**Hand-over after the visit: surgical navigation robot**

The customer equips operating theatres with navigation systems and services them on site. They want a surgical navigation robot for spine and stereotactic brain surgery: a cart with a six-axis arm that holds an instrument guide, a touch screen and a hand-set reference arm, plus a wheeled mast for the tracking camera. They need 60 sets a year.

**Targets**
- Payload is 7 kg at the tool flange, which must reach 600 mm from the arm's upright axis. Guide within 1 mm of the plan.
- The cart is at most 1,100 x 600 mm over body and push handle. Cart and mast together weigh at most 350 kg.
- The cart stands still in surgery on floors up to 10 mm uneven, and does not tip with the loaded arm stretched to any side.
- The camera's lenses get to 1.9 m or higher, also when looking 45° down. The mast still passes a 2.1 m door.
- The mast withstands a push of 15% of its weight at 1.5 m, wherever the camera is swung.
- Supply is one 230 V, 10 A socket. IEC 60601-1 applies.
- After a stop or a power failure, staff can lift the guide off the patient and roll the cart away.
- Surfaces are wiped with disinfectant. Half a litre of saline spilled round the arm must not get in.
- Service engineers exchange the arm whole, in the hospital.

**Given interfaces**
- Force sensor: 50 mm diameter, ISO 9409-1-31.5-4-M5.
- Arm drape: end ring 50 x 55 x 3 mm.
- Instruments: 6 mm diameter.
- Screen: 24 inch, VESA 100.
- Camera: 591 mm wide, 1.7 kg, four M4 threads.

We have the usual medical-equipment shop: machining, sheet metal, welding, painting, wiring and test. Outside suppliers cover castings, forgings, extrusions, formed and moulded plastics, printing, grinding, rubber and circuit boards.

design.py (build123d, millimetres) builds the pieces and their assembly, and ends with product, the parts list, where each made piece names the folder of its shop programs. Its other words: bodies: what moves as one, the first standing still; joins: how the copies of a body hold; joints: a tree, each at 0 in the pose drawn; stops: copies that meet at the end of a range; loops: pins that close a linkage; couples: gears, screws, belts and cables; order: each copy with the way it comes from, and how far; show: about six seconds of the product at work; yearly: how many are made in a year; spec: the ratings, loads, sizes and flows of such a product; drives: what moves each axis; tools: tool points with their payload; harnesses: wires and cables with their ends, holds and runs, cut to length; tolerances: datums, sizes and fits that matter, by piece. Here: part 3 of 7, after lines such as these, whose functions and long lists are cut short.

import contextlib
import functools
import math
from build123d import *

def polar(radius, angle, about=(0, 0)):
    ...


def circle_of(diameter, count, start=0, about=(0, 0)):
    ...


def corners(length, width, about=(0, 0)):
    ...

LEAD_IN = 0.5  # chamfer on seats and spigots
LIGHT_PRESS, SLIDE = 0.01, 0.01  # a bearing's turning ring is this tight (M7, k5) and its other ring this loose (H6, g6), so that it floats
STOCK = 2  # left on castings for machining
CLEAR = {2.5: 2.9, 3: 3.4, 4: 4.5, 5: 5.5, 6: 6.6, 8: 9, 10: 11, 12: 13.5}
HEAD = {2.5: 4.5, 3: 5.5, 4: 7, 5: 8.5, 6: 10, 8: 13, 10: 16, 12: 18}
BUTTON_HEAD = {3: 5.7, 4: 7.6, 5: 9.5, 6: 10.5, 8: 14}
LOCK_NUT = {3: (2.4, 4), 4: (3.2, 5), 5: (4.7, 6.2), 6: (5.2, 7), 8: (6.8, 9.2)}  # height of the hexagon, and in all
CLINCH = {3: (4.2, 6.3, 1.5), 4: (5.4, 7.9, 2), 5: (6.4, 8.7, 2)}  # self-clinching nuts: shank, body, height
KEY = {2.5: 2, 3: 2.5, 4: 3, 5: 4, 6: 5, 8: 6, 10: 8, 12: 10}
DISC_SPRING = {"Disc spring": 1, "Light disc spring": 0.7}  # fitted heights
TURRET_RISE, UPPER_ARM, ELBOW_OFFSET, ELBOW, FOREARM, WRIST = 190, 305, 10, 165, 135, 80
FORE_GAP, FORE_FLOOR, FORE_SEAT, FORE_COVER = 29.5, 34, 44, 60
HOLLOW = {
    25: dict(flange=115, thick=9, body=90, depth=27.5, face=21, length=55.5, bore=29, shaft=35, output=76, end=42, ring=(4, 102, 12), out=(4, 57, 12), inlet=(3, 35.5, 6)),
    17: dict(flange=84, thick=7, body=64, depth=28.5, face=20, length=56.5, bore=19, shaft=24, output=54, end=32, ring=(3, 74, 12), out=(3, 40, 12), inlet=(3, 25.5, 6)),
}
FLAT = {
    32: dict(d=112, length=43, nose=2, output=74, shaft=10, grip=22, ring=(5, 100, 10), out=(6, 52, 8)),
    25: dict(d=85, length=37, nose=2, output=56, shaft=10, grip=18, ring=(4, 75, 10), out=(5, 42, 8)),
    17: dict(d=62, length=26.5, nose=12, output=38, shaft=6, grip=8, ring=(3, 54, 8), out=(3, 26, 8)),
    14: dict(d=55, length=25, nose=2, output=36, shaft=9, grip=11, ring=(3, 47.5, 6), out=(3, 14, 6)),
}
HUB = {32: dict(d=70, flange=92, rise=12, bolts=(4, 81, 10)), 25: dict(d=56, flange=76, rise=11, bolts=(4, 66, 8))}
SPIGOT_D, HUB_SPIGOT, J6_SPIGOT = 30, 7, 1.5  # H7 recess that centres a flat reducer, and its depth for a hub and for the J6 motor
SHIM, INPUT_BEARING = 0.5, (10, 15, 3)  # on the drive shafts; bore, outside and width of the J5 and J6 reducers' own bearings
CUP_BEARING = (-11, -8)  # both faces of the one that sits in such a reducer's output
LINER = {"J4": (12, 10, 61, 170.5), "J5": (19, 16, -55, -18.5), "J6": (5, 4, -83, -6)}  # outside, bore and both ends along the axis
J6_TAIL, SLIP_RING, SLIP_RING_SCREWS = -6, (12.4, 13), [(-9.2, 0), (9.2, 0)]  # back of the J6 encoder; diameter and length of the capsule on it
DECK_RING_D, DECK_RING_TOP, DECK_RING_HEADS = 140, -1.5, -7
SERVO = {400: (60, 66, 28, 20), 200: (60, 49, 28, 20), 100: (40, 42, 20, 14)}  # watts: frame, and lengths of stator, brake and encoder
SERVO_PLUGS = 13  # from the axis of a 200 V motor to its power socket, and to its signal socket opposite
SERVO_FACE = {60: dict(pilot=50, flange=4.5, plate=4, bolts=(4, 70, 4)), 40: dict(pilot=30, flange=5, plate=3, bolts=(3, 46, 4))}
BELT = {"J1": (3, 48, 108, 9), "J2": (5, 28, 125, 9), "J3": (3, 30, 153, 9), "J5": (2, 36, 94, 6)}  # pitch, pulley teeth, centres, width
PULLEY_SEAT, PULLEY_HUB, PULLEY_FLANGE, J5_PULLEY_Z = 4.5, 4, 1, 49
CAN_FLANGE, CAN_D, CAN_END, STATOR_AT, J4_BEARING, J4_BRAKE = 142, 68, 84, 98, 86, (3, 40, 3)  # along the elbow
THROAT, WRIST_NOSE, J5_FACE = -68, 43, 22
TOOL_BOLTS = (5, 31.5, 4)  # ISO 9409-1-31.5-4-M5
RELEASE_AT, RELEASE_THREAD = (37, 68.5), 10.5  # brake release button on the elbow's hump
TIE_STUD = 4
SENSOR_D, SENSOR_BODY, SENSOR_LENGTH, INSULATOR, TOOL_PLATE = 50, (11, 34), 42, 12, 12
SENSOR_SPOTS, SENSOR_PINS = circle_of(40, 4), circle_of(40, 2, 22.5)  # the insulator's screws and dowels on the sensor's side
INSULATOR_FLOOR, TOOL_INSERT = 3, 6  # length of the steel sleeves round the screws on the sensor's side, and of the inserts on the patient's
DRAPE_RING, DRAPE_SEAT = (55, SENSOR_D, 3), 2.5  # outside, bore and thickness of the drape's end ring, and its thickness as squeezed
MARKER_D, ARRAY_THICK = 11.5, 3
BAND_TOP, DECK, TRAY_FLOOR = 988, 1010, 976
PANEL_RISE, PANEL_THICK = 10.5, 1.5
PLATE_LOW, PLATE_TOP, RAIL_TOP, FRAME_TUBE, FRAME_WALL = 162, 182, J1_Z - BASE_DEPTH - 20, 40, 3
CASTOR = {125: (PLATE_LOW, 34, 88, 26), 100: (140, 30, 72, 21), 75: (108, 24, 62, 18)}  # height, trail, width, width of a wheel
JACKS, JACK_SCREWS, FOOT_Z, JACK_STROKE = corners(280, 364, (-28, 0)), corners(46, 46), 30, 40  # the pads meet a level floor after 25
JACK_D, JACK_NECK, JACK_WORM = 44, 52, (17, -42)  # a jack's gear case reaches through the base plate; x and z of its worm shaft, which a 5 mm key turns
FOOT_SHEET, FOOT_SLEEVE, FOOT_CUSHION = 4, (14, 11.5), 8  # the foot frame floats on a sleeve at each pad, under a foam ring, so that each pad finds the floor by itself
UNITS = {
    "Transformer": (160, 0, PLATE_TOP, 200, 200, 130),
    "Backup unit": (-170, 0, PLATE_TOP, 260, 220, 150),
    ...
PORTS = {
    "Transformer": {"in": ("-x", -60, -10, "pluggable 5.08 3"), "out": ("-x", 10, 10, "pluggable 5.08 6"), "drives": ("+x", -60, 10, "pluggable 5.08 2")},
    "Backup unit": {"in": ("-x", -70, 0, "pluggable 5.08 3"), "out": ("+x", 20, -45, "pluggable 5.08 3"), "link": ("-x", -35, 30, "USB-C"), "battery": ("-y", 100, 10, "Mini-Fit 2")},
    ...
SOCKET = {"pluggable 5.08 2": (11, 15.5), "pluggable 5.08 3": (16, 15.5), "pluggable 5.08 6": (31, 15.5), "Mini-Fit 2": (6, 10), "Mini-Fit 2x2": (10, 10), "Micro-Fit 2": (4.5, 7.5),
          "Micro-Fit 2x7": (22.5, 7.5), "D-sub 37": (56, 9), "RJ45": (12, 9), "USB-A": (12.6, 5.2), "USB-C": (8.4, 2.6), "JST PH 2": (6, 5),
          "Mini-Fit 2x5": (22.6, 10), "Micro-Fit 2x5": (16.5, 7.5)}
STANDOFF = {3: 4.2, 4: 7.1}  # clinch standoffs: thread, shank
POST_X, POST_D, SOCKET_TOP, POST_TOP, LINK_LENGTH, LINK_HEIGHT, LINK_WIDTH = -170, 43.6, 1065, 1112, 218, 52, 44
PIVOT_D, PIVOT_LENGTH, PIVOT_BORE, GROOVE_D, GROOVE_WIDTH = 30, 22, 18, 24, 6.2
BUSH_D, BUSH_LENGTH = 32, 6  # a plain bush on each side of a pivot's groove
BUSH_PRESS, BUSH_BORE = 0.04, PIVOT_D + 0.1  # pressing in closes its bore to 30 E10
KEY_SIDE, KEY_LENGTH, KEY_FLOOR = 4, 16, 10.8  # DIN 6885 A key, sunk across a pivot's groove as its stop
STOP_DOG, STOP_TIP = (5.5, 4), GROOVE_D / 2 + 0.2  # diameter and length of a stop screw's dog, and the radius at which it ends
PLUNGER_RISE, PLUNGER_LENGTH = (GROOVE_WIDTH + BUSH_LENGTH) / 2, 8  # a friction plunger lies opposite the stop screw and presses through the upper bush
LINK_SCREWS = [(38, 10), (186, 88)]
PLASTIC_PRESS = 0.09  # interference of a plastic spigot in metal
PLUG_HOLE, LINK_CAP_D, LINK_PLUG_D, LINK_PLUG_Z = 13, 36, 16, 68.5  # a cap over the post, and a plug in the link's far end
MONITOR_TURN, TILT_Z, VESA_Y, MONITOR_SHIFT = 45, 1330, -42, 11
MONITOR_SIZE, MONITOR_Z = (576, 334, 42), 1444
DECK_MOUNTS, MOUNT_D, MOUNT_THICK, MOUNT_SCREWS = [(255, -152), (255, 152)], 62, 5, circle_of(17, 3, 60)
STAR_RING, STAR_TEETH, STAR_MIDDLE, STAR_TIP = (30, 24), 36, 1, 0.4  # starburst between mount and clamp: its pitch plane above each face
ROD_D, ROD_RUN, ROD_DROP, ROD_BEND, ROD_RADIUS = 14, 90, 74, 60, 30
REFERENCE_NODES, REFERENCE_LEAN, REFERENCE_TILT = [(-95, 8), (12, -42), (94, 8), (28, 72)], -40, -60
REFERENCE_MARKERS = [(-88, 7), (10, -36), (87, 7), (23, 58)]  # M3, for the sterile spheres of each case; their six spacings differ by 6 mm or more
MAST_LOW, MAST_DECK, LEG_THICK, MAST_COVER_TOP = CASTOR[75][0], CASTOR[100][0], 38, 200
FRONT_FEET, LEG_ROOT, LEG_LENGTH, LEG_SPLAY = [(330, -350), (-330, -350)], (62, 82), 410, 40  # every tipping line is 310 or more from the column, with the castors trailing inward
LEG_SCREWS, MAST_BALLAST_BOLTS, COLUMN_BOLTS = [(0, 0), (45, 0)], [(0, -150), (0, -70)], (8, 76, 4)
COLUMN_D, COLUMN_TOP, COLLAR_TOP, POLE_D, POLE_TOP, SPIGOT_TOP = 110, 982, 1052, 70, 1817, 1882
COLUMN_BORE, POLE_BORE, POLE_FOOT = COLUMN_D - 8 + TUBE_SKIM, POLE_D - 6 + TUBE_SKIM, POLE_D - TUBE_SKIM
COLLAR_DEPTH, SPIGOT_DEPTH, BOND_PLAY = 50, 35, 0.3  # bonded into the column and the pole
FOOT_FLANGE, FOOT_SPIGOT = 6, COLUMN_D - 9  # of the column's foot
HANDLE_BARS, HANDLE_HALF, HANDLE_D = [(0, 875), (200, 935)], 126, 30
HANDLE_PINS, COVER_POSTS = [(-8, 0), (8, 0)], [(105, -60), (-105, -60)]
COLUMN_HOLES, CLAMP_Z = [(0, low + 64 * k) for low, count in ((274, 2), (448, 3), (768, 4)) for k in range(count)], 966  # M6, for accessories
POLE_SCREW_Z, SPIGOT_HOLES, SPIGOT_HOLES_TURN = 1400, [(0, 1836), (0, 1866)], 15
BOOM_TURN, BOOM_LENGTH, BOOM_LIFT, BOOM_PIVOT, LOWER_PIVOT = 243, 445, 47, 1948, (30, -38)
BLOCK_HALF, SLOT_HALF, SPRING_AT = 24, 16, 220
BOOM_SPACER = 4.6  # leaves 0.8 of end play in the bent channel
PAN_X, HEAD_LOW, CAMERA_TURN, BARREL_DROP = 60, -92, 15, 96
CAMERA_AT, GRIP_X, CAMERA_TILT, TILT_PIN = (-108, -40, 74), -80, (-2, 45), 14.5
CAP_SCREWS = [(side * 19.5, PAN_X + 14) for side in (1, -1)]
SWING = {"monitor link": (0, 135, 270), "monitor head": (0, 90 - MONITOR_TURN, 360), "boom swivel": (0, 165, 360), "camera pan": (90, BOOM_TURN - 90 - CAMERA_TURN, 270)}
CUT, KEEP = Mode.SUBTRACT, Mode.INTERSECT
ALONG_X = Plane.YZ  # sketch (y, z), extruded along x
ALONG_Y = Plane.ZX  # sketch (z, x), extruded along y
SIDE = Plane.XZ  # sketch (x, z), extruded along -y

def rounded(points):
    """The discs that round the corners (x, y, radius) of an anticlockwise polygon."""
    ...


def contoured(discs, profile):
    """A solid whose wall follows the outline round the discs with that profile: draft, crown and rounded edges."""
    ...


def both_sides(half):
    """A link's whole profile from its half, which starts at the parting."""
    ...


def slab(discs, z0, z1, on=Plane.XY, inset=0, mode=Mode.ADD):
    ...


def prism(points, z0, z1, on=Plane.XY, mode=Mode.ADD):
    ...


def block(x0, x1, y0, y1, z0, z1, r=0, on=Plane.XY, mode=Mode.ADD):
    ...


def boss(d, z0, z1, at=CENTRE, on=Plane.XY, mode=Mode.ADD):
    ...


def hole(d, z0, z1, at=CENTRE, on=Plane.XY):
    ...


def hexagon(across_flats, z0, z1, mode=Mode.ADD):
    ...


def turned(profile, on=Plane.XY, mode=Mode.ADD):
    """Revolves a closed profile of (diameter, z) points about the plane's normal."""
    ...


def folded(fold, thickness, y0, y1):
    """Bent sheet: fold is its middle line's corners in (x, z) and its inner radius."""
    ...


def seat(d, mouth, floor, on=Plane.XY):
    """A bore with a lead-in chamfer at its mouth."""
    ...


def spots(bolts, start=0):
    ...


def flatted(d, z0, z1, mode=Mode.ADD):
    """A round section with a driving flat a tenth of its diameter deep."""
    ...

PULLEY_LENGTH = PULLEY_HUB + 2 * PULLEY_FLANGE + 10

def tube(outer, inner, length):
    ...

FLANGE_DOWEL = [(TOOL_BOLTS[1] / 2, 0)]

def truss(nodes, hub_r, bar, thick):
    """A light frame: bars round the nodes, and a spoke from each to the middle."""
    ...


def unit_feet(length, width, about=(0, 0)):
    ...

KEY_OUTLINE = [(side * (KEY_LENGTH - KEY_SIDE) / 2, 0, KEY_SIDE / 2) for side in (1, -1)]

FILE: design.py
def keyways(joint, z):
    """The floors of a pivot's keyways; where the swing ends at one key both ways, there is one."""
    return [Plane((0, 0, z), (0, 0, 1), polar(1, angle)).offset(KEY_FLOOR) for angle in SWING[joint][::2] if angle < 360]


def pivot_groove(joint, z):
    """A swivel's stop screw runs in this groove from key to key, and keeps the joint from lifting."""
    low, high = z - GROOVE_WIDTH / 2, z + GROOVE_WIDTH / 2
    turned([(GROOVE_D, low), (PIVOT_D, low), (PIVOT_D, high), (GROOVE_D, high)], mode=CUT)
    for floor in keyways(joint, z):
        slab(KEY_OUTLINE, 0, PIVOT_D / 2 - KEY_FLOOR, floor, LIGHT_PRESS, CUT)


def swivel_holes(x, groove, on=Plane.XY):
    """A housing's threads for the stop screw and the friction plunger."""
    hole(8, 0, BLOCK_HALF, [(x, groove)], on)
    hole(6, -BLOCK_HALF, 0, [(x, groove + PLUNGER_RISE)], on)


def make_plunger_bush():
    with BuildPart() as bush:
        add(make_pivot_bush())
        hole(3.2, -BUSH_D, 0, [(0, BUSH_LENGTH / 2)], ALONG_X)
    return bush.part


def make_monitor_post():
    top = POST_TOP + PIVOT_LENGTH
    with BuildPart() as post:
        turned([(PIVOT_BORE, DECK - 10), (POST_D - 2, DECK - 10), (POST_D, DECK - 9), (POST_D, POST_TOP), (PIVOT_D - 0.06, POST_TOP), (PIVOT_D - 0.06, top - 1), (PIVOT_D - 2, top), (PIVOT_BORE, top)])
        pivot_groove("monitor link", POST_TOP + 12)
    return post.part


LINK_END = LINK_WIDTH / 2
LINK_FLOOR = 26  # the cable channel stays level over the post's bush seat

LINK_CHANNEL = rounded([(-8, LINK_FLOOR, 5), (20, LINK_FLOOR, 12), (52, 14, 12), (LINK_LENGTH - 36, LINK_HEIGHT + 7, 20), (LINK_LENGTH + 8, LINK_HEIGHT + 7, 5), (LINK_LENGTH + 8, LINK_HEIGHT + 26, 5),
                        (LINK_LENGTH - 44, LINK_HEIGHT + 28, 12), (48, 44, 30), (-8, 46, 5)])


def link_lid(z0, z1, on=Plane.XY, gap=0, mode=Mode.ADD):
    """The cable channel's cover, or its rebate, with an ear for each screw."""
    slab(LINK_CHANNEL, z0, z1, on, gap - 2, mode)
    for (x, z), root in zip(LINK_SCREWS, (10, -12)):
        slab([(x, z, 5.5), (x, z + root, 5.5)], z0, z1, on, gap, mode)


def make_monitor_link():
    half, far, top = LINK_WIDTH / 2, LINK_LENGTH + LINK_END, 2 * LINK_HEIGHT
    with BuildPart() as link:
        slab(rounded([(-LINK_END - 2, 0, 0.5), (44, 0, 60), (LINK_LENGTH - 36, LINK_HEIGHT, 80), (far + 2, LINK_HEIGHT, 0.5), (far + 2, top, 0.5), (LINK_LENGTH - 28, top, 6),
                      (LINK_LENGTH - 50, top - 17, 40), (50, LINK_HEIGHT, 90), (-LINK_END - 2, LINK_HEIGHT, 0.5)]), -half, half, SIDE)
        slab([(0, 0, half + 0.5), (LINK_LENGTH, 0, half + 0.5)], 0, top, mode=KEEP)
        slab(LINK_CHANNEL, -8, half, SIDE, mode=CUT)  # cable channel
        link_lid(half - PANEL_THICK, half, SIDE, mode=CUT)
        hole(3, half - 9, half, LINK_SCREWS, SIDE)
        for x, mouth, inward_ in ((0, 0, 1), (LINK_LENGTH, top, -1)):
            seat(BUSH_D, mouth, mouth + inward_ * (PIVOT_LENGTH + 1), Plane((x, 0, 0)))
            hole(PIVOT_BORE, mouth, mouth + inward_ * 36, [(x, 0)])
            swivel_holes(x, mouth + inward_ * 11, SIDE)
        hole(PLUG_HOLE, 36, LINK_HEIGHT)  # ways in for a hook that draws the cables round the corners
        hole(PLUG_HOLE, LINK_LENGTH, far + 2, [(0, LINK_PLUG_Z)], ALONG_X)
    return link.part


def make_link_cover():
    with BuildPart() as cover:
        link_lid(0, PANEL_THICK, gap=0.3)
        hole(CLEAR[3], 0, PANEL_THICK, LINK_SCREWS)
    return cover.part


def push_in_cap(d):
    return panel_part([(PLUG_HOLE - 1, -6), (PLUG_HOLE + PLASTIC_PRESS, -5.5), (PLUG_HOLE + PLASTIC_PRESS, 0), (d, 0), (d, 1), (d - 2, 2)])


def make_link_cap():
    return push_in_cap(LINK_CAP_D)


def make_link_plug():
    return push_in_cap(LINK_PLUG_D)


HEAD_FOOT = POST_TOP + 2 * LINK_HEIGHT + 2
VESA = corners(100, 100, (MONITOR_SHIFT, MONITOR_Z - TILT_Z))  # VESA 100


def make_swivel_head():
    low, top = HEAD_FOOT - PIVOT_LENGTH, TILT_Z + 16
    with BuildPart() as head:
        turned([(PIVOT_BORE, low), (PIVOT_D - 2, low), (PIVOT_D - 0.06, low + 1), (PIVOT_D - 0.06, HEAD_FOOT), (46, HEAD_FOOT), (46, top - 2), (42, top), (PIVOT_BORE, top)])
        for side in (1, -1):
            block(side * 20, side * 30, -30, 30, TILT_Z - 26, top, mode=CUT)
        hole(8, -30, 30, [(0, TILT_Z)], ALONG_X)
        pivot_groove("monitor head", HEAD_FOOT - 12)
    return head.part


def make_tilt_cheek():
    """Drawn about the tilt axis, with y up and x toward the monitor."""
    back = -VESA_Y - 3
    with BuildPart() as cheek:
        slab(rounded([(-24, -18, 8), (back, -18, 0.5), (back, 150, 0.5), (18, 150, 5), (18, 53, 10), (-24, 10, 10)]), 0, 3)
        hole(8.3, 0, 3)
    return cheek.part


def make_vesa_plate():
    with BuildPart() as plate:
        slab([(*p, 9) for p in VESA], 0, 3)
        block(-27, 27, -20, 80, 0, 3, 2)
        block(-14, 14, -46, 0, 0, 3, 4)  # tail that stops the forward tilt
        hole(CLEAR[4], 0, 3, VESA)
    return plate.part


# ---------------------------------------------------------------- reference arm

ROD_START, ROD_Z = 10, 9


def star_root(radius):
    """Height of a starburst's groove above its face."""
    return STAR_MIDDLE - radius * math.tan(math.radians(90 / STAR_TEETH))


def starburst(on, toothed):
    """A ring of radial teeth with 90 degree grooves, one of which lies along the plane's x."""
    boss(STAR_RING[0], 0, STAR_MIDDLE + STAR_TIP, on=on)
    hole(STAR_RING[1], 0, STAR_MIDDLE + STAR_TIP, on=on)
    if toothed:
        outer, inner = (Vector(r, 0, star_root(r)) for r in (STAR_RING[0] / 2 + 0.5, STAR_RING[1] / 2 - 0.5))
        groove = Solid.extrude(Face(Wire.make_polygon([outer, outer + (0, 1.2, 1.2), outer + (0, -1.2, 1.2)])), inner - outer)
        add([on * Rot(0, 0, 360 * k / STAR_TEETH) * groove for k in range(STAR_TEETH)], mode=CUT)


MOUNT_STAR, CLAMP_STAR = Plane.XY.offset(MOUNT_THICK), Plane((0, 0, 0), polar(1, 180 / STAR_TEETH), (0, 0, -1))


def make_deck_mount(toothed=True):
    with BuildPart() as disc:
        turned([(CLEAR[8], 0), (MOUNT_D, 0), (MOUNT_D, MOUNT_THICK - 1), (MOUNT_D - 2, MOUNT_THICK), (CLEAR[8], MOUNT_THICK)])
        hole(CLEAR[3], 0, MOUNT_THICK, MOUNT_SCREWS)
        hole(6.2, MOUNT_THICK - 2, MOUNT_THICK, MOUNT_SCREWS)
        starburst(MOUNT_STAR, toothed)
    return disc.part


def make_rod_clamp(toothed=True):
    with BuildPart() as clamp:
        slab([(0, 0, 15), (31, -8, 3), (31, 8, 3)], 0, 2 * ROD_Z)
        hole(8.3, 0, 2 * ROD_Z)
        hole(ROD_D, ROD_START - 1, 34, [(0, ROD_Z)], ALONG_X)
        starburst(CLAMP_STAR, toothed)
    return clamp.part


ROD_END = Plane((ROD_START + ROD_RUN + polar(ROD_DROP, ROD_BEND)[0], 0, ROD_Z - polar(ROD_DROP, ROD_BEND)[1]), (0, 1, 0), (polar(1, ROD_BEND)[0], 0, -polar(1, ROD_BEND)[1]))


def make_bent_rod():
    with BuildPart() as rod:
        with BuildLine() as path:
            FilletPolyline((ROD_START, 0, ROD_Z), (ROD_START + ROD_RUN, 0, ROD_Z), ROD_END.origin, radius=ROD_RADIUS)
        with BuildSketch(Plane((ROD_START, 0, ROD_Z), z_dir=(1, 0, 0))):
            Circle(ROD_D / 2)
        sweep(path=path.wire())
        hole(6, -12, 0, on=ROD_END)
    return rod.part


def make_reference_frame():
    with BuildPart() as frame:
        truss(REFERENCE_NODES, 11, 7, 6)
        hole(6, 0, 6)
        hole(3, 0, 6, REFERENCE_MARKERS)
    return frame.part


# ---------------------------------------------------------------- camera mast

MAST_OUTLINE = [(*FRONT_FEET[0], 25), (225, -170, -50), (165, 125, 20), (-165, 125, 20), (-225, -170, -50), (*FRONT_FEET[1], 25), (-95, -260, -35), (95, -260, -35)]
LEG_OUTLINE = [(0, 0, 26), (90, 0, 36), (LEG_LENGTH, 0, 26), (90, 0, 36)]
LEG_PLACES = [Pos(side * LEG_ROOT[0], LEG_ROOT[1], MAST_DECK) * Rot(0, 0, 90 - side * (90 - LEG_SPLAY)) for side in (1, -1)]
MAST_COVER = [(95, -120, 42), (100, 110, 42), (-100, 110, 42), (-95, -120, 42)]
MAST_SWITCH, MAST_PORT = (22, 118), (-22, 118)
CABLE_ENTRY = MAST_DECK + 49.5


def flat_casting(discs, z0, z1):
    """A plate casting with stock on both faces."""
    return Pos(0, 0, (z0 + z1) / 2) * contoured(discs, both_sides([(0, 0), (0.8, (z1 - z0) / 2 - 3, 6), (5, (z1 - z0) / 2 + STOCK + 1)]))


def make_mast_base():
    with BuildPart() as base:
        add(flat_casting(MAST_OUTLINE, MAST_LOW, MAST_DECK))
        block(-400, 400, -400, 300, MAST_LOW, MAST_DECK, mode=KEEP)
        hole(12, MAST_LOW, MAST_LOW + 24, FRONT_FEET)
        hole(CLEAR[8], MAST_LOW, MAST_DECK, spots(COLUMN_BOLTS, 45))
        hole(CLEAR[5], MAST_LOW, MAST_DECK, COVER_POSTS)
        hole(8, MAST_LOW, MAST_DECK, MAST_BALLAST_BOLTS + [tuple((leg * Pos(*p)).position)[:2] for leg in LEG_PLACES for p in LEG_SCREWS])
    return base.part


def make_mast_leg():
    with BuildPart() as leg:
        add(flat_casting(LEG_OUTLINE, 0, LEG_THICK))
        block(-50, LEG_LENGTH + 50, -50, 50, 0, LEG_THICK, mode=KEEP)
        hole(12, 0, 24, [(LEG_LENGTH, 0)])
        hole(CLEAR[8], 0, LEG_THICK, LEG_SCREWS)
    return leg.part


def make_mast_ballast():
    with BuildPart() as plate:
        block(-75, 75, -175, 55, 0, 20, 14)
        hole(CLEAR[8], 0, 20, MAST_BALLAST_BOLTS)
        hole(14, 0, 20, spots(COLUMN_BOLTS, 45))
    return plate.part


def mast_hood(wall):
    return contoured(MAST_COVER, [(wall - 0.5, MAST_DECK - 10), (3 + 0.92 * wall, MAST_COVER_TOP - wall, 10 - wall), (20, MAST_COVER_TOP - wall)])


LEG_NOTCH = 85  # the legs leave the cover beyond this x and y


def make_mast_cover():
    with BuildPart() as cover:
        add(mast_hood(0))
        add(mast_hood(3), mode=CUT)
        block(-200, 200, -200, 200, MAST_DECK - 20, MAST_DECK, mode=CUT)
        for side in (1, -1):
            block(side * LEG_NOTCH, side * 170, LEG_NOTCH, 170, MAST_DECK, MAST_DECK + LEG_THICK + 1, mode=CUT)
        for d, at in ((COLUMN_D + 1, (0, 0)), (22, MAST_SWITCH), (22, MAST_PORT)):
            hole(d, MAST_COVER_TOP - 5, MAST_COVER_TOP, [at])
    return cover.part


def make_cover_post():
    with BuildPart() as post:
        boss(25, 0, MAST_COVER_TOP - 3 - MAST_DECK)
        hole(5, 0, 16)
    return post.part


def make_column(honed=True):
    with BuildPart() as column:
        boss(COLUMN_D, MAST_DECK + FOOT_FLANGE, COLUMN_TOP)
        hole(COLUMN_D - 8, MAST_DECK, COLUMN_TOP)
        if honed:
            hole(COLUMN_BORE, COLUMN_TOP - COLLAR_DEPTH - 2, COLUMN_TOP)
        hole(6, 0, COLUMN_D, COLUMN_HOLES, SIDE)
        hole(CLEAR[8], -COLUMN_D, COLUMN_D, [(0, CLAMP_Z)], ALONG_X)
        hole(25, -COLUMN_D, COLUMN_D, HANDLE_BARS[:1], ALONG_X)
        hole(12, -COLUMN_D, 0, [(0, CABLE_ENTRY)], SIDE)
    return column.part


def make_column_foot():
    """Its spigot is loose in the raw tube, whose end is welded to its flange."""
    with BuildPart() as foot:
        turned([(0, 0), (COLUMN_D, 0), (COLUMN_D, FOOT_FLANGE), (FOOT_SPIGOT, FOOT_FLANGE), (FOOT_SPIGOT, 27), (COLUMN_D - 11, 28), (0, 28)])
        hole(8, 0, 28, spots(COLUMN_BOLTS, 45))
    return foot.part


POLE_LOW = HANDLE_BARS[0][1] + 12.5  # the pole stands on the cross bar and its knob frees it for packing; the boom sets the height


def make_collar():
    low, bore = COLUMN_TOP - COLLAR_DEPTH, POLE_FOOT + 0.2
    with BuildPart() as collar:
        turned([(bore, low), (COLUMN_D - 10, low), (COLUMN_BORE - BOND_PLAY, low + 1), (COLUMN_BORE - BOND_PLAY, COLUMN_TOP), (COLUMN_D - 1, COLUMN_TOP), (COLUMN_D - 1, COLUMN_TOP + 8),
                (84, COLLAR_TOP), (bore + 1, COLLAR_TOP), (bore, COLLAR_TOP - LEAD_IN)])
        hole(8, -COLUMN_D, COLUMN_D, [(0, CLAMP_Z)], ALONG_X)
    return collar.part


POLE_LENGTH, POLE_GROUND = POLE_TOP - POLE_LOW, COLLAR_TOP + 2 - POLE_LOW


def make_pole(ground=True):
    with BuildPart() as pole:
        add(tube(POLE_D, POLE_D - 6, POLE_LENGTH))
        hole(4, 0, POLE_D, [(0, POLE_SCREW_Z - POLE_LOW)], ALONG_X)
        if ground:  # both fits are masked from the powder
            turned([(POLE_FOOT, 0), (POLE_D, 0), (POLE_D, POLE_GROUND), (POLE_FOOT, POLE_GROUND)], mode=CUT)
            hole(POLE_BORE, POLE_LENGTH - SPIGOT_DEPTH - 2, POLE_LENGTH)
    return pole.part


def make_column_ring():
    return tube(COLUMN_D + 16, COLUMN_D + 0.6, 8)


def handle_bar(d, pins=()):
    with BuildPart() as bar:
        boss(d, -HANDLE_HALF, HANDLE_HALF)
        for side in (1, -1):
            hole(6, side * HANDLE_HALF, side * (HANDLE_HALF - 16))
            if pins:
                hole(5, side * HANDLE_HALF, side * (HANDLE_HALF - 14), pins)
    return bar.part


def make_cross_bar():
    return handle_bar(25, HANDLE_PINS)


def make_push_bar():
    return handle_bar(HANDLE_D)


CHEEK_THICK, CHEEK_EDGE = 18, 4


def make_handle_cheek():
    root, tip = (*HANDLE_BARS[0], 32), (*HANDLE_BARS[1], 24)
    with BuildPart() as cheek:
        slab([root, (105, 850, -60), tip, (62, 893, 62)], 0, CHEEK_THICK)
        fillet(cheek.edges().filter_by(Plane.XY), CHEEK_EDGE)
        hole(CLEAR[6], 0, CHEEK_THICK, HANDLE_BARS)
        hole(5, 0, CHEEK_THICK, HANDLE_PINS, Plane((*HANDLE_BARS[0], 0)))
    return cheek.part


HOOK_FOLD = [(-COLUMN_D / 2 - 1, CLAMP_Z - 14), (-COLUMN_D / 2 - 1, COLLAR_TOP - 42), (-COLUMN_D / 2 - 24, COLLAR_TOP - 42), (-COLUMN_D / 2 - 24, COLLAR_TOP - 4)], 2


def make_cable_hook():
    with BuildPart() as hook:
        folded(HOOK_FOLD, 2, -14, 14)
        hole(CLEAR[8], -COLUMN_D, 0, [(0, CLAMP_Z)], ALONG_X)
    return hook.part


SPIGOT_SIDE = Plane(Rot(0, 0, SPIGOT_HOLES_TURN) * ALONG_X.location)


def make_pole_spigot():
    low, top = POLE_TOP - SPIGOT_DEPTH, SPIGOT_TOP + PIVOT_LENGTH
    with BuildPart() as spigot:
        turned([(PIVOT_BORE, low), (POLE_D - 8, low), (POLE_BORE - BOND_PLAY, low + 1), (POLE_BORE - BOND_PLAY, POLE_TOP), (POLE_D - 1, POLE_TOP), (POLE_D - 1, POLE_TOP + 2), (55, POLE_TOP + 2), (55, SPIGOT_TOP - 1),
                (PIVOT_D - 0.06, SPIGOT_TOP - 1), (PIVOT_D - 0.06, top - 1), (PIVOT_D - 2, top), (PIVOT_BORE, top)])
        pivot_groove("boom swivel", SPIGOT_TOP + 11)
        hole(5, 17, 30, SPIGOT_HOLES, SPIGOT_SIDE)  # for accessories
    return spigot.part


SWIVEL_LOW = SPIGOT_TOP - BOOM_PIVOT
SWIVEL_SLOT = SWIVEL_LOW + PIVOT_LENGTH + 4


def make_boom_swivel():
    """Drawn about the boom's upper pivot, with y up."""
    with BuildPart() as fork:
        slab([(-26, SWIVEL_LOW + 1, 1), (26, SWIVEL_LOW + 1, 1), (*LOWER_PIVOT, 12), (0, 0, 14), (-19, -22, 8)], -BLOCK_HALF, BLOCK_HALF)
        block(-SLOT_HALF, SLOT_HALF, -16, 60, SWIVEL_SLOT, 20, 8.5, ALONG_Y, CUT)
        block(-SLOT_HALF, SLOT_HALF, 17, 60, SWIVEL_SLOT - 8, 20, 8.5, ALONG_Y, CUT)
        seat(BUSH_D, SWIVEL_LOW, SWIVEL_LOW + PIVOT_LENGTH + 1, ALONG_Y)
        hole(PIVOT_BORE, SWIVEL_LOW, SWIVEL_SLOT, on=ALONG_Y)
        hole(6, -BLOCK_HALF, BLOCK_HALF)
        hole(8.3, -BLOCK_HALF, BLOCK_HALF, [LOWER_PIVOT])
        swivel_holes(0, SWIVEL_LOW + 11)
    return fork.part


PAN_FLOOR, CAP_SEAT = HEAD_LOW + 22, -14


def make_boom_head():
    """Drawn about the boom's upper pivot, with y up."""
    pan = Plane((PAN_X, 0, 0), (0, 0, 1), (0, 1, 0))
    with BuildPart() as fork:
        slab([(PAN_X - 23, HEAD_LOW + 1, 1), (PAN_X + 23, HEAD_LOW + 3, 3), (PAN_X + 25, -15, 1), (38, -6, -8), (27, 11, 3), (0, 0, 14), (0, -42, -17)], -BLOCK_HALF, BLOCK_HALF)
        block(-SLOT_HALF, SLOT_HALF, -40, PAN_X, -30, 20, 8.5, ALONG_Y, CUT)
        hole(39, PAN_FLOOR, 20, on=pan)
        hole(BUSH_D, HEAD_LOW, PAN_FLOOR, on=pan)
        hole(6, -BLOCK_HALF, BLOCK_HALF)
        hole(8, -BLOCK_HALF, BLOCK_HALF, [LOWER_PIVOT])
        swivel_holes(PAN_X, HEAD_LOW + 11)
        hole(3, CAP_SEAT - 9, CAP_SEAT, CAP_SCREWS, ALONG_Y)
    return fork.part


def make_head_cap():
    with BuildPart() as room:
        slab(rounded([(20, -20, 1), (PAN_X + 25, -20, 1), (PAN_X + 12, 11, 15), (20, 11, 1)]), -20, 20)
        for z, x in CAP_SCREWS:
            slab([(z, x, 4.4), (z, x + 20, 4.4)], -20, 11, ALONG_Y, mode=CUT)
    with BuildPart() as cap:
        slab(rounded([(30.2, CAP_SEAT, 8.2), (PAN_X + 26, CAP_SEAT, 0.5), (PAN_X + 14, 14, 18), (30.2, 14, 2)]), -BLOCK_HALF, BLOCK_HALF)
        add(room.part, mode=CUT)
        hole(CLEAR[3], CAP_SEAT, 14, CAP_SCREWS, ALONG_Y)
        hole(HEAD[3] + 0.8, CAP_SEAT + 6, 14, CAP_SCREWS, ALONG_Y)
        hole(15, -1, 1, [(0, -10)], Plane((PAN_X + 26, CAP_SEAT, 0), (0, 0, 1), (14 - CAP_SEAT, 12, 0)))  # round recess in its front
    return cap.part


UPPER_FOLD = [(-30.5, -20), (-30.5, 18.5), (30.5, 18.5), (30.5, -20)], 4
LOWER_FOLD = [(-26.5, 24), (-26.5, -18.5), (26.5, -18.5), (26.5, 24)], 4


def boom_channel(fold, web, pins):
    """Drawn along y from its first pivot; the web runs between the two lengths given."""
    (_, edge), (_, back) = fold[0][:2]
    with BuildPart() as channel:
        folded(fold, 3, -13, BOOM_LENGTH + 13)
        for y0, y1 in ((-20, web[0]), (web[1], BOOM_LENGTH + 20)):
            block(-40, 40, y0, y1, math.copysign(11, back), math.copysign(30, back), mode=CUT)
        for end, out in ((-13, -1), (BOOM_LENGTH + 13, 1)):
            prism([(end, edge / 3), (end - out * 14, edge), (end + out, edge)], -40, 40, ALONG_X, CUT)
        hole(8.3, -40, 40, [(y, 0) for y in pins], ALONG_X)
    return channel.part


def make_boom():
    return boom_channel(UPPER_FOLD, (-4, BOOM_LENGTH - 2), (0, SPRING_AT, BOOM_LENGTH))


def make_boom_link():
    return boom_channel(LOWER_FOLD, (4, BOOM_LENGTH - 32), (0, BOOM_LENGTH))


def make_boom_spacer():
    return tube(12, 8.3, BOOM_SPACER)


def make_spring_spacer():
    return tube(12, 8.3, 24)


def make_pan_pin():
    with BuildPart() as pin:
        turned([(PIVOT_BORE, -40), (PIVOT_D - 2, -40), (PIVOT_D - 0.06, -39), (PIVOT_D - 0.06, 0), (37, 0), (37, 4), (PIVOT_BORE + 3, 4), (PIVOT_BORE, 2.5)])
        pivot_groove("camera pan", -11)
        hole(5, 8, PIVOT_D / 2, [(0, -31)], ALONG_X)
    return pin.part


def make_pan_knuckle():
    """Drawn about the tilt axis z, with y up."""
    with BuildPart() as knuckle:
        slab([(0, 0, 24), (19, BARREL_DROP - 1.2, 1), (-19, BARREL_DROP - 1.2, 1)], -BLOCK_HALF, BLOCK_HALF)
        hole(PIVOT_D, BARREL_DROP - 18, BARREL_DROP, on=ALONG_Y)
        hole(CLEAR[5], 0, BLOCK_HALF, [(0, BARREL_DROP - 9)])
        hole(11, BLOCK_HALF - 0.8, BLOCK_HALF, [(0, BARREL_DROP - 9)])
        with BuildSketch(Plane.XY.offset(-BLOCK_HALF)):  # the stop pin's track
            SlotArc(Edge.make_circle(TILT_PIN, start_angle=270 + CAMERA_TILT[0], end_angle=270 + CAMERA_TILT[1]), 5.2)
        extrude(amount=4, mode=CUT)
        hole(PIVOT_BORE, 56, BARREL_DROP, on=ALONG_Y)
        block(-9, 9, 28, 70, -9, BLOCK_HALF, 8.5, mode=CUT)  # cable exit
        hole(8.3, -BLOCK_HALF, BLOCK_HALF)
        hole(18, BLOCK_HALF - 12, BLOCK_HALF)
    return knuckle.part


def make_barrel_cap():
    """Covers the tilt screw; its spigot is pushed into the knuckle's counterbore."""
    with BuildPart() as cap:
        turned([(14, -6), (17, -6), (18.08, -5.5), (18.08, 0), (46, 0), (47.6, 0.8), (47.6, 9), (42, 12), (0, 12), (0, 2), (14, 2)])
    return cap.part


CAMERA_SCREWS = corners(30, 16, (GRIP_X, CAMERA_AT[1] - 20))
BRACKET_HALF, BARREL_ROOT = 19, -46


def make_camera_bracket():
    with BuildPart() as bracket:
        slab(rounded([(GRIP_X - 26, -76, 5), (GRIP_X + 24, -76, 5), (GRIP_X + 24, -BRACKET_HALF, 8.5), (-BLOCK_HALF - 1, -BRACKET_HALF, 1), (-BLOCK_HALF - 1, BRACKET_HALF, 1), (GRIP_X - 26, BRACKET_HALF, 5)]), -BRACKET_HALF, BRACKET_HALF)
        turned([(2 * BRACKET_HALF - 1, BARREL_ROOT), (60, BARREL_ROOT), (60, 0), (2 * BRACKET_HALF - 1, 0)], ALONG_X, CUT)
        hole(8, -BLOCK_HALF - 1, -BLOCK_HALF - 20, on=ALONG_X)
        hole(5, -BLOCK_HALF - 1, -BLOCK_HALF - 8, [(0, -TILT_PIN)], ALONG_X)
        hole(CLEAR[4], -BRACKET_HALF, BRACKET_HALF, CAMERA_SCREWS)
        hole(CLEAR[6], -BRACKET_HALF, BRACKET_HALF, [(GRIP_X, 0)])
    return bracket.part


def make_camera_grip():
    with BuildPart() as grip:
        turned([(0, -130), (26, -130), (30, -128), (30, 0), (0, 0)])
        hole(6, -18, 0)
    return grip.part


# ---------------------------------------------------------------- standard parts


def make_cap_screw(d, length):
    with BuildPart() as screw:
        turned([(0, -length), (0.76 * d, -length), (d, 0.12 * d - length), (d, 0), (HEAD[d], 0), (HEAD[d], 0.9 * d), (HEAD[d] - 0.17 * d, d), (0, d)])
        hexagon(KEY[d], 0.45 * d, d, CUT)
    return screw.part


def make_button_screw(d, length):
    with BuildPart() as screw:
        turned([(0, -length), (0.76 * d, -length), (d, 0.12 * d - length), (d, 0), (BUTTON_HEAD[d], 0), (BUTTON_HEAD[d], 0.08 * d), (0.88 * BUTTON_HEAD[d], 0.25 * d), (0.78 * d, 0.55 * d), (0, 0.55 * d)])
        hexagon(0.625 * d, 0.2 * d, d, CUT)
    return screw.part


def make_set_screw(d, length):
    with BuildPart() as screw:
        turned([(0, -length), (0.65 * d, -length), (d, 0.18 * d - length), (d, 0), (0, 0)])
        hexagon(d / 2, -0.45 * d, 0, CUT)
    return screw.part


def make_dowel(d, length):
    with BuildPart() as pin:
        boss(d, 0, length)
        chamfer(pin.edges().filter_by(GeomType.CIRCLE), 0.1 * d)
    return pin.part


def ball_row(land, width, play):
    """Where the balls stand in the inner ring's raceway, as one ring."""
    return [(land + play, width / 2 - 1 + play), (land - 1 + play, width / 2 - 0.6 + play), (land - 1 + play, width / 2 + 0.6 - play), (land + play, width / 2 + 1 - play)]


def make_inner_ring(bore, outside, width):
    land = bore + 0.32 * (outside - bore)
    with BuildPart() as ring:
        turned([(bore, 0), (land, 0), *ball_row(land, width, 0), (land, width), (bore, width)])
    return ring.part


def make_outer_ring(bore, outside, width):
    land = bore + 0.32 * (outside - bore)
    with BuildPart() as ring:
        turned([(outside, 0), (land + 0.1, 0), *ball_row(land, width, 0.1), (land + 0.1, width), (outside, width)])
        for z in (0, width - 0.3):
            hole(bore + 0.7 * (outside - bore), z, z + 0.3)
    return ring.part


# ---------------------------------------------------------------- bought units of the arm


def make_hollow_housing(size):
    unit = HOLLOW[size]
    with BuildPart() as case:
        boss(unit["body"], -unit["depth"], unit["face"] - 1)
        chamfer(case.edges().filter_by(GeomType.CIRCLE), 0.8)
        boss(unit["flange"], 0, unit["thick"])
        hole(unit["ring"][0] + 0.5, 0, unit["thick"], spots(unit["ring"]))
        hole(unit["output"] + 0.9, 2, unit["face"])
        hole(unit["shaft"] + 0.9, -unit["depth"], 2)
    return case.part


def make_hollow_output(size):
    unit = HOLLOW[size]
    with BuildPart() as disc:
        boss(unit["output"], 2.3, unit["face"])
        chamfer(disc.edges().filter_by(GeomType.CIRCLE), 0.3)
        hole(unit["out"][0], unit["face"] - 2 * unit["out"][0], unit["face"], spots(unit["out"]))
        hole(unit["shaft"] + 0.9, 0, unit["face"])
    return disc.part


def make_hollow_input(size):
    unit = HOLLOW[size]
    low = unit["face"] + 1 - unit["length"]
    with BuildPart() as shaft:
        boss(unit["shaft"], low, unit["face"] + 1)
        boss(unit["end"], low, -unit["depth"] - 0.4)
        hole(3, low, low + 4.5, spots(unit["inlet"]))
        hole(unit["bore"], low, unit["face"] + 1)
    return shaft.part


def ring_heads(size):
    """Where the heads of a flat reducer's ring screws bear; size 17 is bolted from its input side."""
    unit = FLAT[size]
    return -unit["nose"] - unit["grip"] if size == 17 else unit["grip"] - unit["length"]


def make_flat_ring(size):
    """Circular spline and outer race of a flat reducer; z = 0 is its output face."""
    unit = FLAT[size]
    low, thread = -unit["length"], unit["ring"][0]
    with BuildPart() as ring:
        boss(unit["d"], low, -unit["nose"])
        chamfer(ring.edges().filter_by(GeomType.CIRCLE), LEAD_IN)
        boss(unit["output"] + 8, low, -2)
        hole(unit["output"] + 0.4, low + 3, 0)
        hole(INPUT_BEARING[1] if size == 17 else unit["shaft"] + 8.4, low, 0)
        if size == 14:
            hole(SPIGOT_D, low, low + J6_SPIGOT + 0.3)
        hole(CLEAR[thread], low, 0, spots(unit["ring"]))
        hole(HEAD[thread] + 0.8, ring_heads(size), low if size == 17 else 0, spots(unit["ring"]))
    return ring.part


def make_flat_output(size):
    """Flexspline and inner race."""
    unit = FLAT[size]
    low, thread = 3.3 - unit["length"], unit["out"][0]
    with BuildPart() as cup:
        boss(unit["output"], low, 0)
        hole(unit["output"] - 4, low, low + 10)
        hole({17: INPUT_BEARING[1], 14: INPUT_BEARING[1] - 1.5}.get(size, unit["shaft"] + 8.4), low, -7 if size == 14 else -7.7)
        hole(thread, -1.5 * thread - 1.5, 0, spots(unit["out"]))
        if size in HUB:
            hole(SPIGOT_D, -HUB_SPIGOT - 0.3, 0)
            hole(18.4, -8, 0)
        elif size == 14:
            hole(INPUT_BEARING[1], *CUP_BEARING)
            hole(6, -8, 0)
    return cup.part


def make_wave_generator(size):
    unit = FLAT[size]
    low, journal, (rear, front) = -unit["length"], INPUT_BEARING[0] - 0.04, CUP_BEARING
    top = low + 12
    with BuildPart() as cam:
        boss(journal if size == 17 else unit["shaft"] + 8, low + 0.5, {17: front, 14: top}.get(size, -HUB_SPIGOT - SHIM))
        boss(unit["output"] - 4.4, low + 4, top)
        if size == 17:
            flatted(unit["shaft"], low - 8.3, low + 1)
        else:
            flatted(unit["shaft"], low, 0, CUT)
        if size == 14:
            turned([(6, top), (11.5, top), (11.5, rear), (journal, rear), (journal, front), (11.5, front), (11.5, front + 0.5), (6, front + 0.5)])
    return cam.part


def make_input_bearing():
    bore, outside, width = INPUT_BEARING
    return tube(outside, bore, width)


def make_shaft_shim():
    return tube(16, 10.1, SHIM)


def make_liner_bush():
    """A flanged plain bush; z = 0 is the face under its flange."""
    d = LINER["J4"][0]
    with BuildPart() as bush:
        turned([(d + 0.06, -1), (d + 6, -1), (d + 6, 0), (d + 2, 0), (d + 2, 3), (d + 0.06, 3)])
    return bush.part


def make_slip_ring_stator():
    d, length = SLIP_RING
    with BuildPart() as case:
        boss(d, -length, 0)
        boss(24, -2, 0)
        hole(CLEAR[2.5], -2, 0, SLIP_RING_SCREWS)
        hole(6.05, 2 - length, 0)
    return case.part


def make_slip_ring_rotor():
    """Its nose is pushed into the J6 liner, which drives it."""
    nose = LINER["J6"][1] + PLASTIC_PRESS
    return panel_part([(6, 2.2 - SLIP_RING[1]), (6, 2), (nose, 2), (nose, 7.5), (nose - 1, 8)])


def make_lead_grip():
    """Clamps the force sensor's leads in the mouth of the J6 liner, so that no pull reaches the slip ring."""
    bore = LINER["J6"][1]
    with BuildPart() as grip:
        turned([(1.8, -5), (bore + 0.15, -5), (bore + 0.15, 0), (bore + 2, 0), (bore + 2, 1), (1.8, 1)])
    return grip.part


def make_turret_seal():
    """A V-ring, stretched over the deck ring; its lip presses on the turret's foot, which lies at z = 0."""
    d = DECK_RING_D
    with BuildPart() as seal:
        turned([(d - 3, -10.5), (d + 10, -10.5), (d + 14, -4.5), (d + 4, -4.5), (d + 14.5, -0.8), (d + 13.5, 0.2), (d - 3, -3.9)])
    return seal.part


def servo_section(frame, z0, z1):
    """A servo's square body, relieved at the corners for its screws."""
    block(-frame / 2, frame / 2, -frame / 2, frame / 2, z0, z1, frame / 4)
    hole(frame / 5, z0, z1, spots(SERVO_FACE[frame]["bolts"], 45))


def make_servo_stator(watts):
    frame, length = SERVO[watts][:2]
    face = SERVO_FACE[frame]
    with BuildPart() as case:
        servo_section(frame, -length, -face["flange"])
        block(-frame / 2, frame / 2, -frame / 2, frame / 2, -face["flange"], 0, frame / 12)
        boss(face["pilot"], 0, 2.5)
        hole(face["bolts"][0], -face["flange"], 0, spots(face["bolts"], 45))
        hole(frame / 2 + 0.6, -length, -10)
        hole(frame / 5 + 1.2, -10, 3)
    return case.part


def make_servo_rotor(watts):
    frame, length, brake, _ = SERVO[watts]
    end = PULLEY_SEAT + PULLEY_LENGTH - 0.5
    with BuildPart() as rotor:
        boss(frame / 2, 2 - length, -10.3)
        boss(frame / 5 + 1, -length - brake - 3, PULLEY_SEAT)
        boss(0.6 * frame, -length - 8, -length - 4)  # brake disc
        if frame == 60:
            flatted(9.98, PULLEY_SEAT, end)
            hole(4, end - 10, end)
        else:
            flatted(6, PULLEY_SEAT, J5_PULLEY_Z - FORE_FLOOR + 7.8)
    return rotor.part


def make_servo_brake(watts):
    frame, length, brake, _ = SERVO[watts]
    with BuildPart() as case:
        servo_section(frame, -length - brake, -length)
        hole(0.6 * frame + 2, -length - 8.3, -length)
        hole(frame / 5 + 1.2, -length - brake, -length)
    return case.part


def make_servo_encoder(watts):
    frame, length, brake, cap = SERVO[watts]
    end = -length - brake - cap
    with BuildPart() as case:
        boss(0.9 * frame, end, end + cap)
        chamfer(case.edges().sort_by(Axis.Z)[0], 2)
        hole(frame / 2, end + cap - 4, end + cap)
        if frame == 60:
            block(SERVO_PLUGS - 5, SERVO_PLUGS + 5, -5, 5, end, end + 10, mode=CUT)  # phases and earth, Mini-Fit 2x2
            block(-SERVO_PLUGS - 3, 3 - SERVO_PLUGS, -5.5, 5.5, end, end + 6, mode=CUT)  # brake and encoder, JST PHD 2x4
        else:
            block(-3, 3, -7.5, 7.5, end, end + 6, mode=CUT)  # JST PHD 2x6
    return case.part


def make_j4_stator():
    with BuildPart() as stator:
        turned([(39, 0), (41, 0), (41, -4), (57, -4), (57, 0), (60, 0), (60, 10), (57, 10), (57, 14), (41, 14), (41, 10), (39, 10)])
        boss(4, CAN_END - 3 - STATOR_AT, -3, [(0, -26)])  # sleeved ends of the winding
    return stator.part


def make_j4_rotor():
    return tube(38, 33, 11)


def make_j4_brake():
    with BuildPart() as case:
        boss(47, CAN_END - 14, CAN_END)
        hole(18, CAN_END - 14, CAN_END)
        hole(35, CAN_END - 6.3, CAN_END - 1.7)
        hole(CLEAR[3], CAN_END - 14, CAN_END, spots(J4_BRAKE, 90))
    return case.part

def make_j4_brake_disc():
    with BuildPart() as disc:
        boss(34, CAN_END - 6, CAN_END - 2)
        hole(17.02, CAN_END - 6, CAN_END)
        block(7.82, 10, -4, 4, CAN_END - 6, CAN_END - 2)
    return disc.part


J4_TAIL = CAN_END - 21.5


def make_j4_encoder():
    low, high = J4_TAIL, CAN_END - 14
    with BuildPart() as case:
        boss(32, low, high)
        block(-8, 8, -24, 0, low, high)
        hole(17.6, low + 3, high)
        hole(LINER["J4"][0] + 2, low, high)
        block(-5, 5, -21.7, -18.3, low, low + 3, mode=CUT)  # socket, JST SH 8
    return case.part


def make_pulley_washer():
    return tube(12, 4.3, 1)


def make_j6_stator():
    with BuildPart() as case:
        boss(38, 21, WRIST_NOSE)
        boss(38.98, WRIST_NOSE - 4, WRIST_NOSE)  # pilots in the wrist and in the reducer
        boss(SPIGOT_D - 0.01, WRIST_NOSE, WRIST_NOSE + 3 + J6_SPIGOT)
        hole(18, WRIST_NOSE + 3, WRIST)
        boss(FLAT[14]["d"], WRIST_NOSE, WRIST_NOSE + 3)
        hole(CLEAR[3], WRIST_NOSE, WRIST_NOSE + 3, spots(FLAT[14]["ring"]))
        hole(20.6, 21, 40)
        hole(9.2, 40, WRIST_NOSE + 3)
    return case.part


def make_j6_rotor():
    with BuildPart() as rotor:
        boss(9, -2.5, WRIST_NOSE + 3.2)
        boss(20, 21.2, 39.8)
        flatted(8.98, WRIST_NOSE, WRIST_NOSE + 14.5)
        hole(6, -5, WRIST)
    return rotor.part


def make_j6_brake():
    return tube(28, 9.2, 14)


def make_j6_encoder():
    with BuildPart() as case:
        boss(28, J6_TAIL, 7)
        hole(9.4, -3, 7)
        hole(LINER["J6"][0] + 2, J6_TAIL, 7)
        hole(2.5, J6_TAIL, J6_TAIL + 5, SLIP_RING_SCREWS)
        block(-7.2, 7.2, -14, -9, -2.8, 2.8, mode=CUT)  # socket, JST PHD 2x6
    return case.part


def toothed_rim(axis, z0, flange):
    """A flanged timing pulley's rim for that axis' belt."""
    pitch, teeth, _, width = BELT[axis]
    tip = pitch * (teeth / (2 * math.pi) - 0.127)
    root, step = tip - 0.42 * pitch, 360 / teeth
    face = width + (1 if pitch >= 3 else 0.6)
    prism([polar(r, 90 + (k + u) * step) for k in range(teeth) for r, u in ((tip, 0.14), (root, 0.3), (root, 0.7), (tip, 0.86))], z0 + flange, z0 + flange + face)
    for z in (z0, z0 + flange + face):
        boss(round(2 * tip + 4), z, z + flange)


def make_pulley(axis):
    with BuildPart() as pulley:
        boss(18, 0, PULLEY_HUB)
        toothed_rim(axis, PULLEY_HUB, PULLEY_FLANGE)
        flatted(10, 0, PULLEY_LENGTH, CUT)
    return pulley.part


def make_ring_pulley():
    with BuildPart() as pulley:
        toothed_rim("J1", PULLEY_HUB, PULLEY_FLANGE)
        boss(46, PULLEY_LENGTH, PULLEY_LENGTH + 3)
        hole(HOLLOW[25]["end"], PULLEY_LENGTH + 1, PULLEY_LENGTH + 3)
        hole(HOLLOW[25]["bore"], 0, 20)
        hole(CLEAR[3], 0, 20, spots(HOLLOW[25]["inlet"]))
    return pulley.part


def make_wrist_pulley():
    with BuildPart() as pulley:
        toothed_rim("J5", 0, 0.6)
        hole(6, 0, 8)
        hole(3, 0, 14, [(0, 3.9)], ALONG_X)
    return pulley.part


def make_belt(axis):
    """Round two like pulleys, the first at the origin and the second on +x."""
    pitch, teeth, centres, width = BELT[axis]
    r, half = pitch * teeth / (2 * math.pi), centres + pitch * teeth / 2

    def point(s, out):
        if s >= half:
            x, y = point(s - half, out)
            return centres - x, -y
        return (s, r + out) if s < centres else polar(r + out, 90 - math.degrees((s - centres) / r), (centres, 0))

    tooth = ((0.2, -0.127), (0.35, -0.5), (0.65, -0.5), (0.8, -0.127))
    with BuildPart() as belt:
        slab([(0, 0, r + 0.26 * pitch), (centres, 0, r + 0.26 * pitch)], -width / 2, width / 2)
        prism([point((k + u) * pitch, out * pitch) for k in range(round(2 * half / pitch)) for u, out in tooth], -width, width, mode=CUT)
    return belt.part


def make_sensor_base():
    with BuildPart() as base:
        boss(SENSOR_D, 0, 11)
        boss(19.98, -2.5, 0)
        hole(CLEAR[5], 0, 11, spots(TOOL_BOLTS, 45))
        hole(5.02, 0, 6, FLANGE_DOWEL)
        hole(16, -3, 11)  # holds the service loop of its leads
    return base.part


def make_sensor_body():
    with BuildPart() as body:
        boss(SENSOR_D, *SENSOR_BODY)
        hole(9.2, *SENSOR_BODY, spots(TOOL_BOLTS, 45))
        block(-3.5, 3.5, -1.7, 1.7, SENSOR_BODY[0], SENSOR_BODY[0] + 3, mode=CUT)  # socket, JST SH 5
    return body.part


def make_sensor_face():
    with BuildPart() as face:
        boss(SENSOR_D, SENSOR_BODY[1], SENSOR_LENGTH)
        hole(9.2, SENSOR_BODY[1], SENSOR_LENGTH, spots(TOOL_BOLTS, 45))
        hole(4, SENSOR_BODY[1], SENSOR_LENGTH, SENSOR_SPOTS)
        hole(3.02, SENSOR_LENGTH - 6, SENSOR_LENGTH, SENSOR_PINS)
    return face.part


def make_marker():
    with BuildPart() as marker:
        turned([(0, -ARRAY_THICK), (3, -ARRAY_THICK), (3, 0), (6, 0), (6, 3), (0, 3)])
        with Locations((0, 0, 7)):
            Sphere(MARKER_D / 2)
    return marker.part


def make_diamond_pin(d, length):
    """Its free half is relieved along x, toward the round dowel."""
    with BuildPart() as pin:
        add(make_dowel(d + LIGHT_PRESS, length))  # m6
        for side in (1, -1):
            prism([(side * x * d, y * d) for x, y in ((0.38, 0), (0.08, 0.6), (0.6, 0.6), (0.6, -0.6), (0.08, -0.6))], length / 2, length, mode=CUT)
    return pin.part


def make_tool_insert():
    return tube(6, 4, TOOL_INSERT)


def make_screw_seal():
    return tube(7, 4.1, 1)


def make_drape_ring():
    return tube(*DRAPE_RING)


def make_release_button():
    """Its plunger lies below the rim of its guard, so that only a fingertip works it."""
    return panel_part([(10, -RELEASE_THREAD), (10, 0), (17, 0), (17, 2), (14, 2), (14, 3), (16, 3), (16, 8.5), (14, 9.5), (12, 9.5), (12, 8)])


def make_throat_plug():
    with BuildPart() as plug:
        turned([(0, 2.5), (50, 2.5), (52, 1), (47.6, 1), (47.6, -3.9), (50.4, -3.9), (47.6, -5.3), (43, -5.3), (43, 0), (0, 0)])
    return plug.part


def make_tie_mount():
    with BuildPart() as mount:
        block(-5, 5, -5, 5, 0, 1, 1)
        block(-3.5, 3.5, -2.5, 2.5, 1, 4)
        block(-2, 2, -3, 3, 1, 2.6, mode=CUT)
    return mount.part


def make_stud_tie_mount():
    with BuildPart() as mount:
        add(make_tie_mount())
        boss(4, -TIE_STUD, 0)
    return mount.part


# ---------------------------------------------------------------- bought units of cart and mast


def make_lock_nut(d):
    metal, height = LOCK_NUT[d]
    with BuildPart() as nut:
        hexagon(HEAD[d], 0, metal)
        turned([(0, metal), (0.94 * HEAD[d], metal), (0.8 * HEAD[d], height), (0, height)])
        hole(d, 0, height)
    return nut.part


def make_nut(d):
    with BuildPart() as nut:
        hexagon(HEAD[d], 0, LOCK_NUT[d][0])
        hole(d, 0, LOCK_NUT[d][0])
    return nut.part


def make_clinch_nut(d):
    shank, body, height = CLINCH[d]
    with BuildPart() as nut:
        turned([(d, -0.9), (shank, -0.9), (shank, 0), (body, 0), (body, height), (d, height)])
    return nut.part


def make_stop_key():
    with BuildPart() as key:
        slab(KEY_OUTLINE, 0, KEY_SIDE)
    return key.part


def make_ring_nut(d):
    with BuildPart() as nut:
        hexagon(d + 3, 0, 3)
        hole(d, 0, 3)
    return nut.part


def make_washer(d):
    return tube(2 * d, 1.05 * d, d / 5)


def make_friction_washer():
    return tube(22, 8.3, 1)


def make_disc_spring(name):  # drawn flat, at its fitted height
    return tube(16, 8.2, DISC_SPRING[name])


def make_pivot_screw():
    with BuildPart() as screw:
        add(make_button_screw(8, 8.3))
        boss(6, -16, -8)
    return screw.part


def make_grommet():
    with BuildPart() as ring:
        turned([(9, -6.1), (14.5, -6.1), (14.5, -4.6), (12, -4.6), (12, 0), (14.5, 0), (14.5, 1.5), (9, 1.5)])
    return ring.part


def make_thrust_washer():
    return tube(43, PIVOT_D + 0.2, 1)


def make_pivot_bush():
    return tube(BUSH_D + BUSH_PRESS, BUSH_BORE, BUSH_LENGTH)


def make_stop_screw(length):
    d, dog = STOP_DOG
    with BuildPart() as screw:
        turned([(0, 0), (d, 0), (d, dog), (7, dog), (8, dog + 0.5), (8, length), (0, length)])
        hexagon(4, length - 3, length, CUT)
    return screw.part


def make_plunger_body():
    with BuildPart() as body:
        boss(6, 1.2, PLUNGER_LENGTH)
        hole(3, 0, 4)
        hexagon(3, PLUNGER_LENGTH - 2, PLUNGER_LENGTH, CUT)
    return body.part


def make_plunger_pad():  # its spring is inside the body
    return panel_part([(3, 0), (3, 4)])


def make_sealing_washer():
    return tube(12, 4.1, 1.5)


def make_large_washer():
    return tube(17, 6.4, 3)


def make_insert():
    with BuildPart() as insert:
        boss(5, -5, 0)
        hole(4, -5, 0)
    return insert.part


def make_board_standoff():
    return tube(STANDOFF[3], 3, 8)


def make_shell_standoff():
    return tube(STANDOFF[4], 4, 20)


def make_castor_stem(d):
    height = CASTOR[d][0]
    with BuildPart() as stem:
        turned([(0, height - 26), (20, height - 26), (20, height - 5), (0.36 * d, height - 5), (0.36 * d, height), (12, height), (12, height + 18), (0, height + 18)])
    return stem.part


def make_castor_body(d):
    height, trail, width, wheel = CASTOR[d]
    half = width / 2 - wheel - 0.5
    with BuildPart() as body:
        slab([(trail, d / 2, d / 2 - 5), (0, height - 30, half)], -half, half, SIDE)
        turned([(0, d / 2), (2 * half - 1, d / 2), (2 * half - 1, d + 1), (0.4 * d, d + 6), (0.4 * d, height - 5.2), (0, height - 5.2)])
        slab([(trail + 0.2 * d, 0.84 * d, 4), (trail + 0.5 * d, 0.88 * d, 2)], 1 - half, half - 1, SIDE)  # the brake's tab
        hole(20.2, height - 26.2, height)
        hole(10.2, -half, half, [(trail, d / 2)], SIDE)
    return body.part


def make_castor_wheels(d):
    _, _, width, wheel = CASTOR[d]
    a, b = width / 2 - wheel, width / 2
    half = [(10, a), (d - 6, a), (d, a + 3), (d, b - 4), (d - 8, b), (0.82 * d, b), (0.82 * d, b - 2), (0, b - 2)]
    with BuildPart() as wheels:
        turned([(x, -z) for x, z in half[::-1]] + half)
    return wheels.part


def make_castor_disc(d):
    with BuildPart() as disc:
        turned([(0, 0), (0.82 * d, 0), (0.82 * d, 2), (0.76 * d, 3), (0, 3)])
    return disc.part


def make_jack_body():
    with BuildPart() as body:
        block(-30, 30, -30, 30, 0, 8, 6)
        boss(JACK_D, -JACK_NECK, 130)
        block(-17, 60, -17, 17, 105, 136, 16)
        boss(32, 35, 105, [(43, 0)])
        hole(CLEAR[6], 0, 8, JACK_SCREWS)
        hole(25.1, -JACK_NECK, 100)
        for side in (1, -1):  # a hexagon socket in each end of the worm shaft
            prism(circle_of(5.8, 6, 30, JACK_WORM), side * 4, side * JACK_D / 2, SIDE, CUT)
    return body.part


JACK_TIP = FOOT_Z + FOOT_SLEEVE[1] - PLATE_TOP


def make_jack_rod():
    with BuildPart() as rod:
        boss(25, JACK_TIP, 100)
        hole(8, JACK_TIP, JACK_TIP + 20)
    return rod.part


def make_foot_pad():
    with BuildPart() as pad:
        turned([(0, -5), (46, -5), (50, 0), (8, 0), (8, 25), (0, 25)])
    return pad.part


def port_face(unit, port):
    """The mouth of a unit's socket, with x along its row of pins."""
    (length, width, height), (face, u, v, _) = UNITS[unit][3:], PORTS[unit][port]
    out = Vector(*(int(face[0] + "1") * (face[1] == axis) for axis in "xyz"))
    middle = Plane((out.X * length / 2, out.Y * width / 2, (1 + out.Z) * height / 2), (out.Z - out.Y, out.X, 0), out)
    return Plane(middle.location * Pos(u, v))


def socket_hole(kind, on):
    width, height = SOCKET[kind]
    block(-width / 2, width / 2, -height / 2, height / 2, -13, 0, on=on, mode=CUT)
    block(1.5 - width / 2, width / 2 - 1.5, -0.4, 0.4, -13, -1, on=on)  # contacts


def cased_unit(name):
    """An electrical unit in its case, with its sockets, a fixing flange at each end and louvres along its sides."""
    length, width, height = UNITS[name][3:]
    with BuildPart() as case:
        block(-length / 2, length / 2, -width / 2, width / 2, 0, height, 4)
        block(-length / 2 - 14, length / 2 + 14, 4 - width / 2, width / 2 - 4, 0, 2)
        hole(CLEAR[4], 0, 2, unit_feet(length, width))
        for side in (1, -1):
            for z in (height / 6, 5 * height / 6):
                block(-length / 3, length / 3, side * (width / 2 - 2), side * width / 2, z - 1.5, z + 1.5, mode=CUT)
        for port, (*_, kind) in PORTS[name].items():
            socket_hole(kind, port_face(name, port))
    return case.part


def make_transformer():
    return cased_unit("Transformer")


def make_backup_unit():
    return cased_unit("Backup unit")


def make_controller():
    return cased_unit("Controller")


def make_computer():
    return cased_unit("Computer")


def make_power_supply():
    return cased_unit("Power supply")
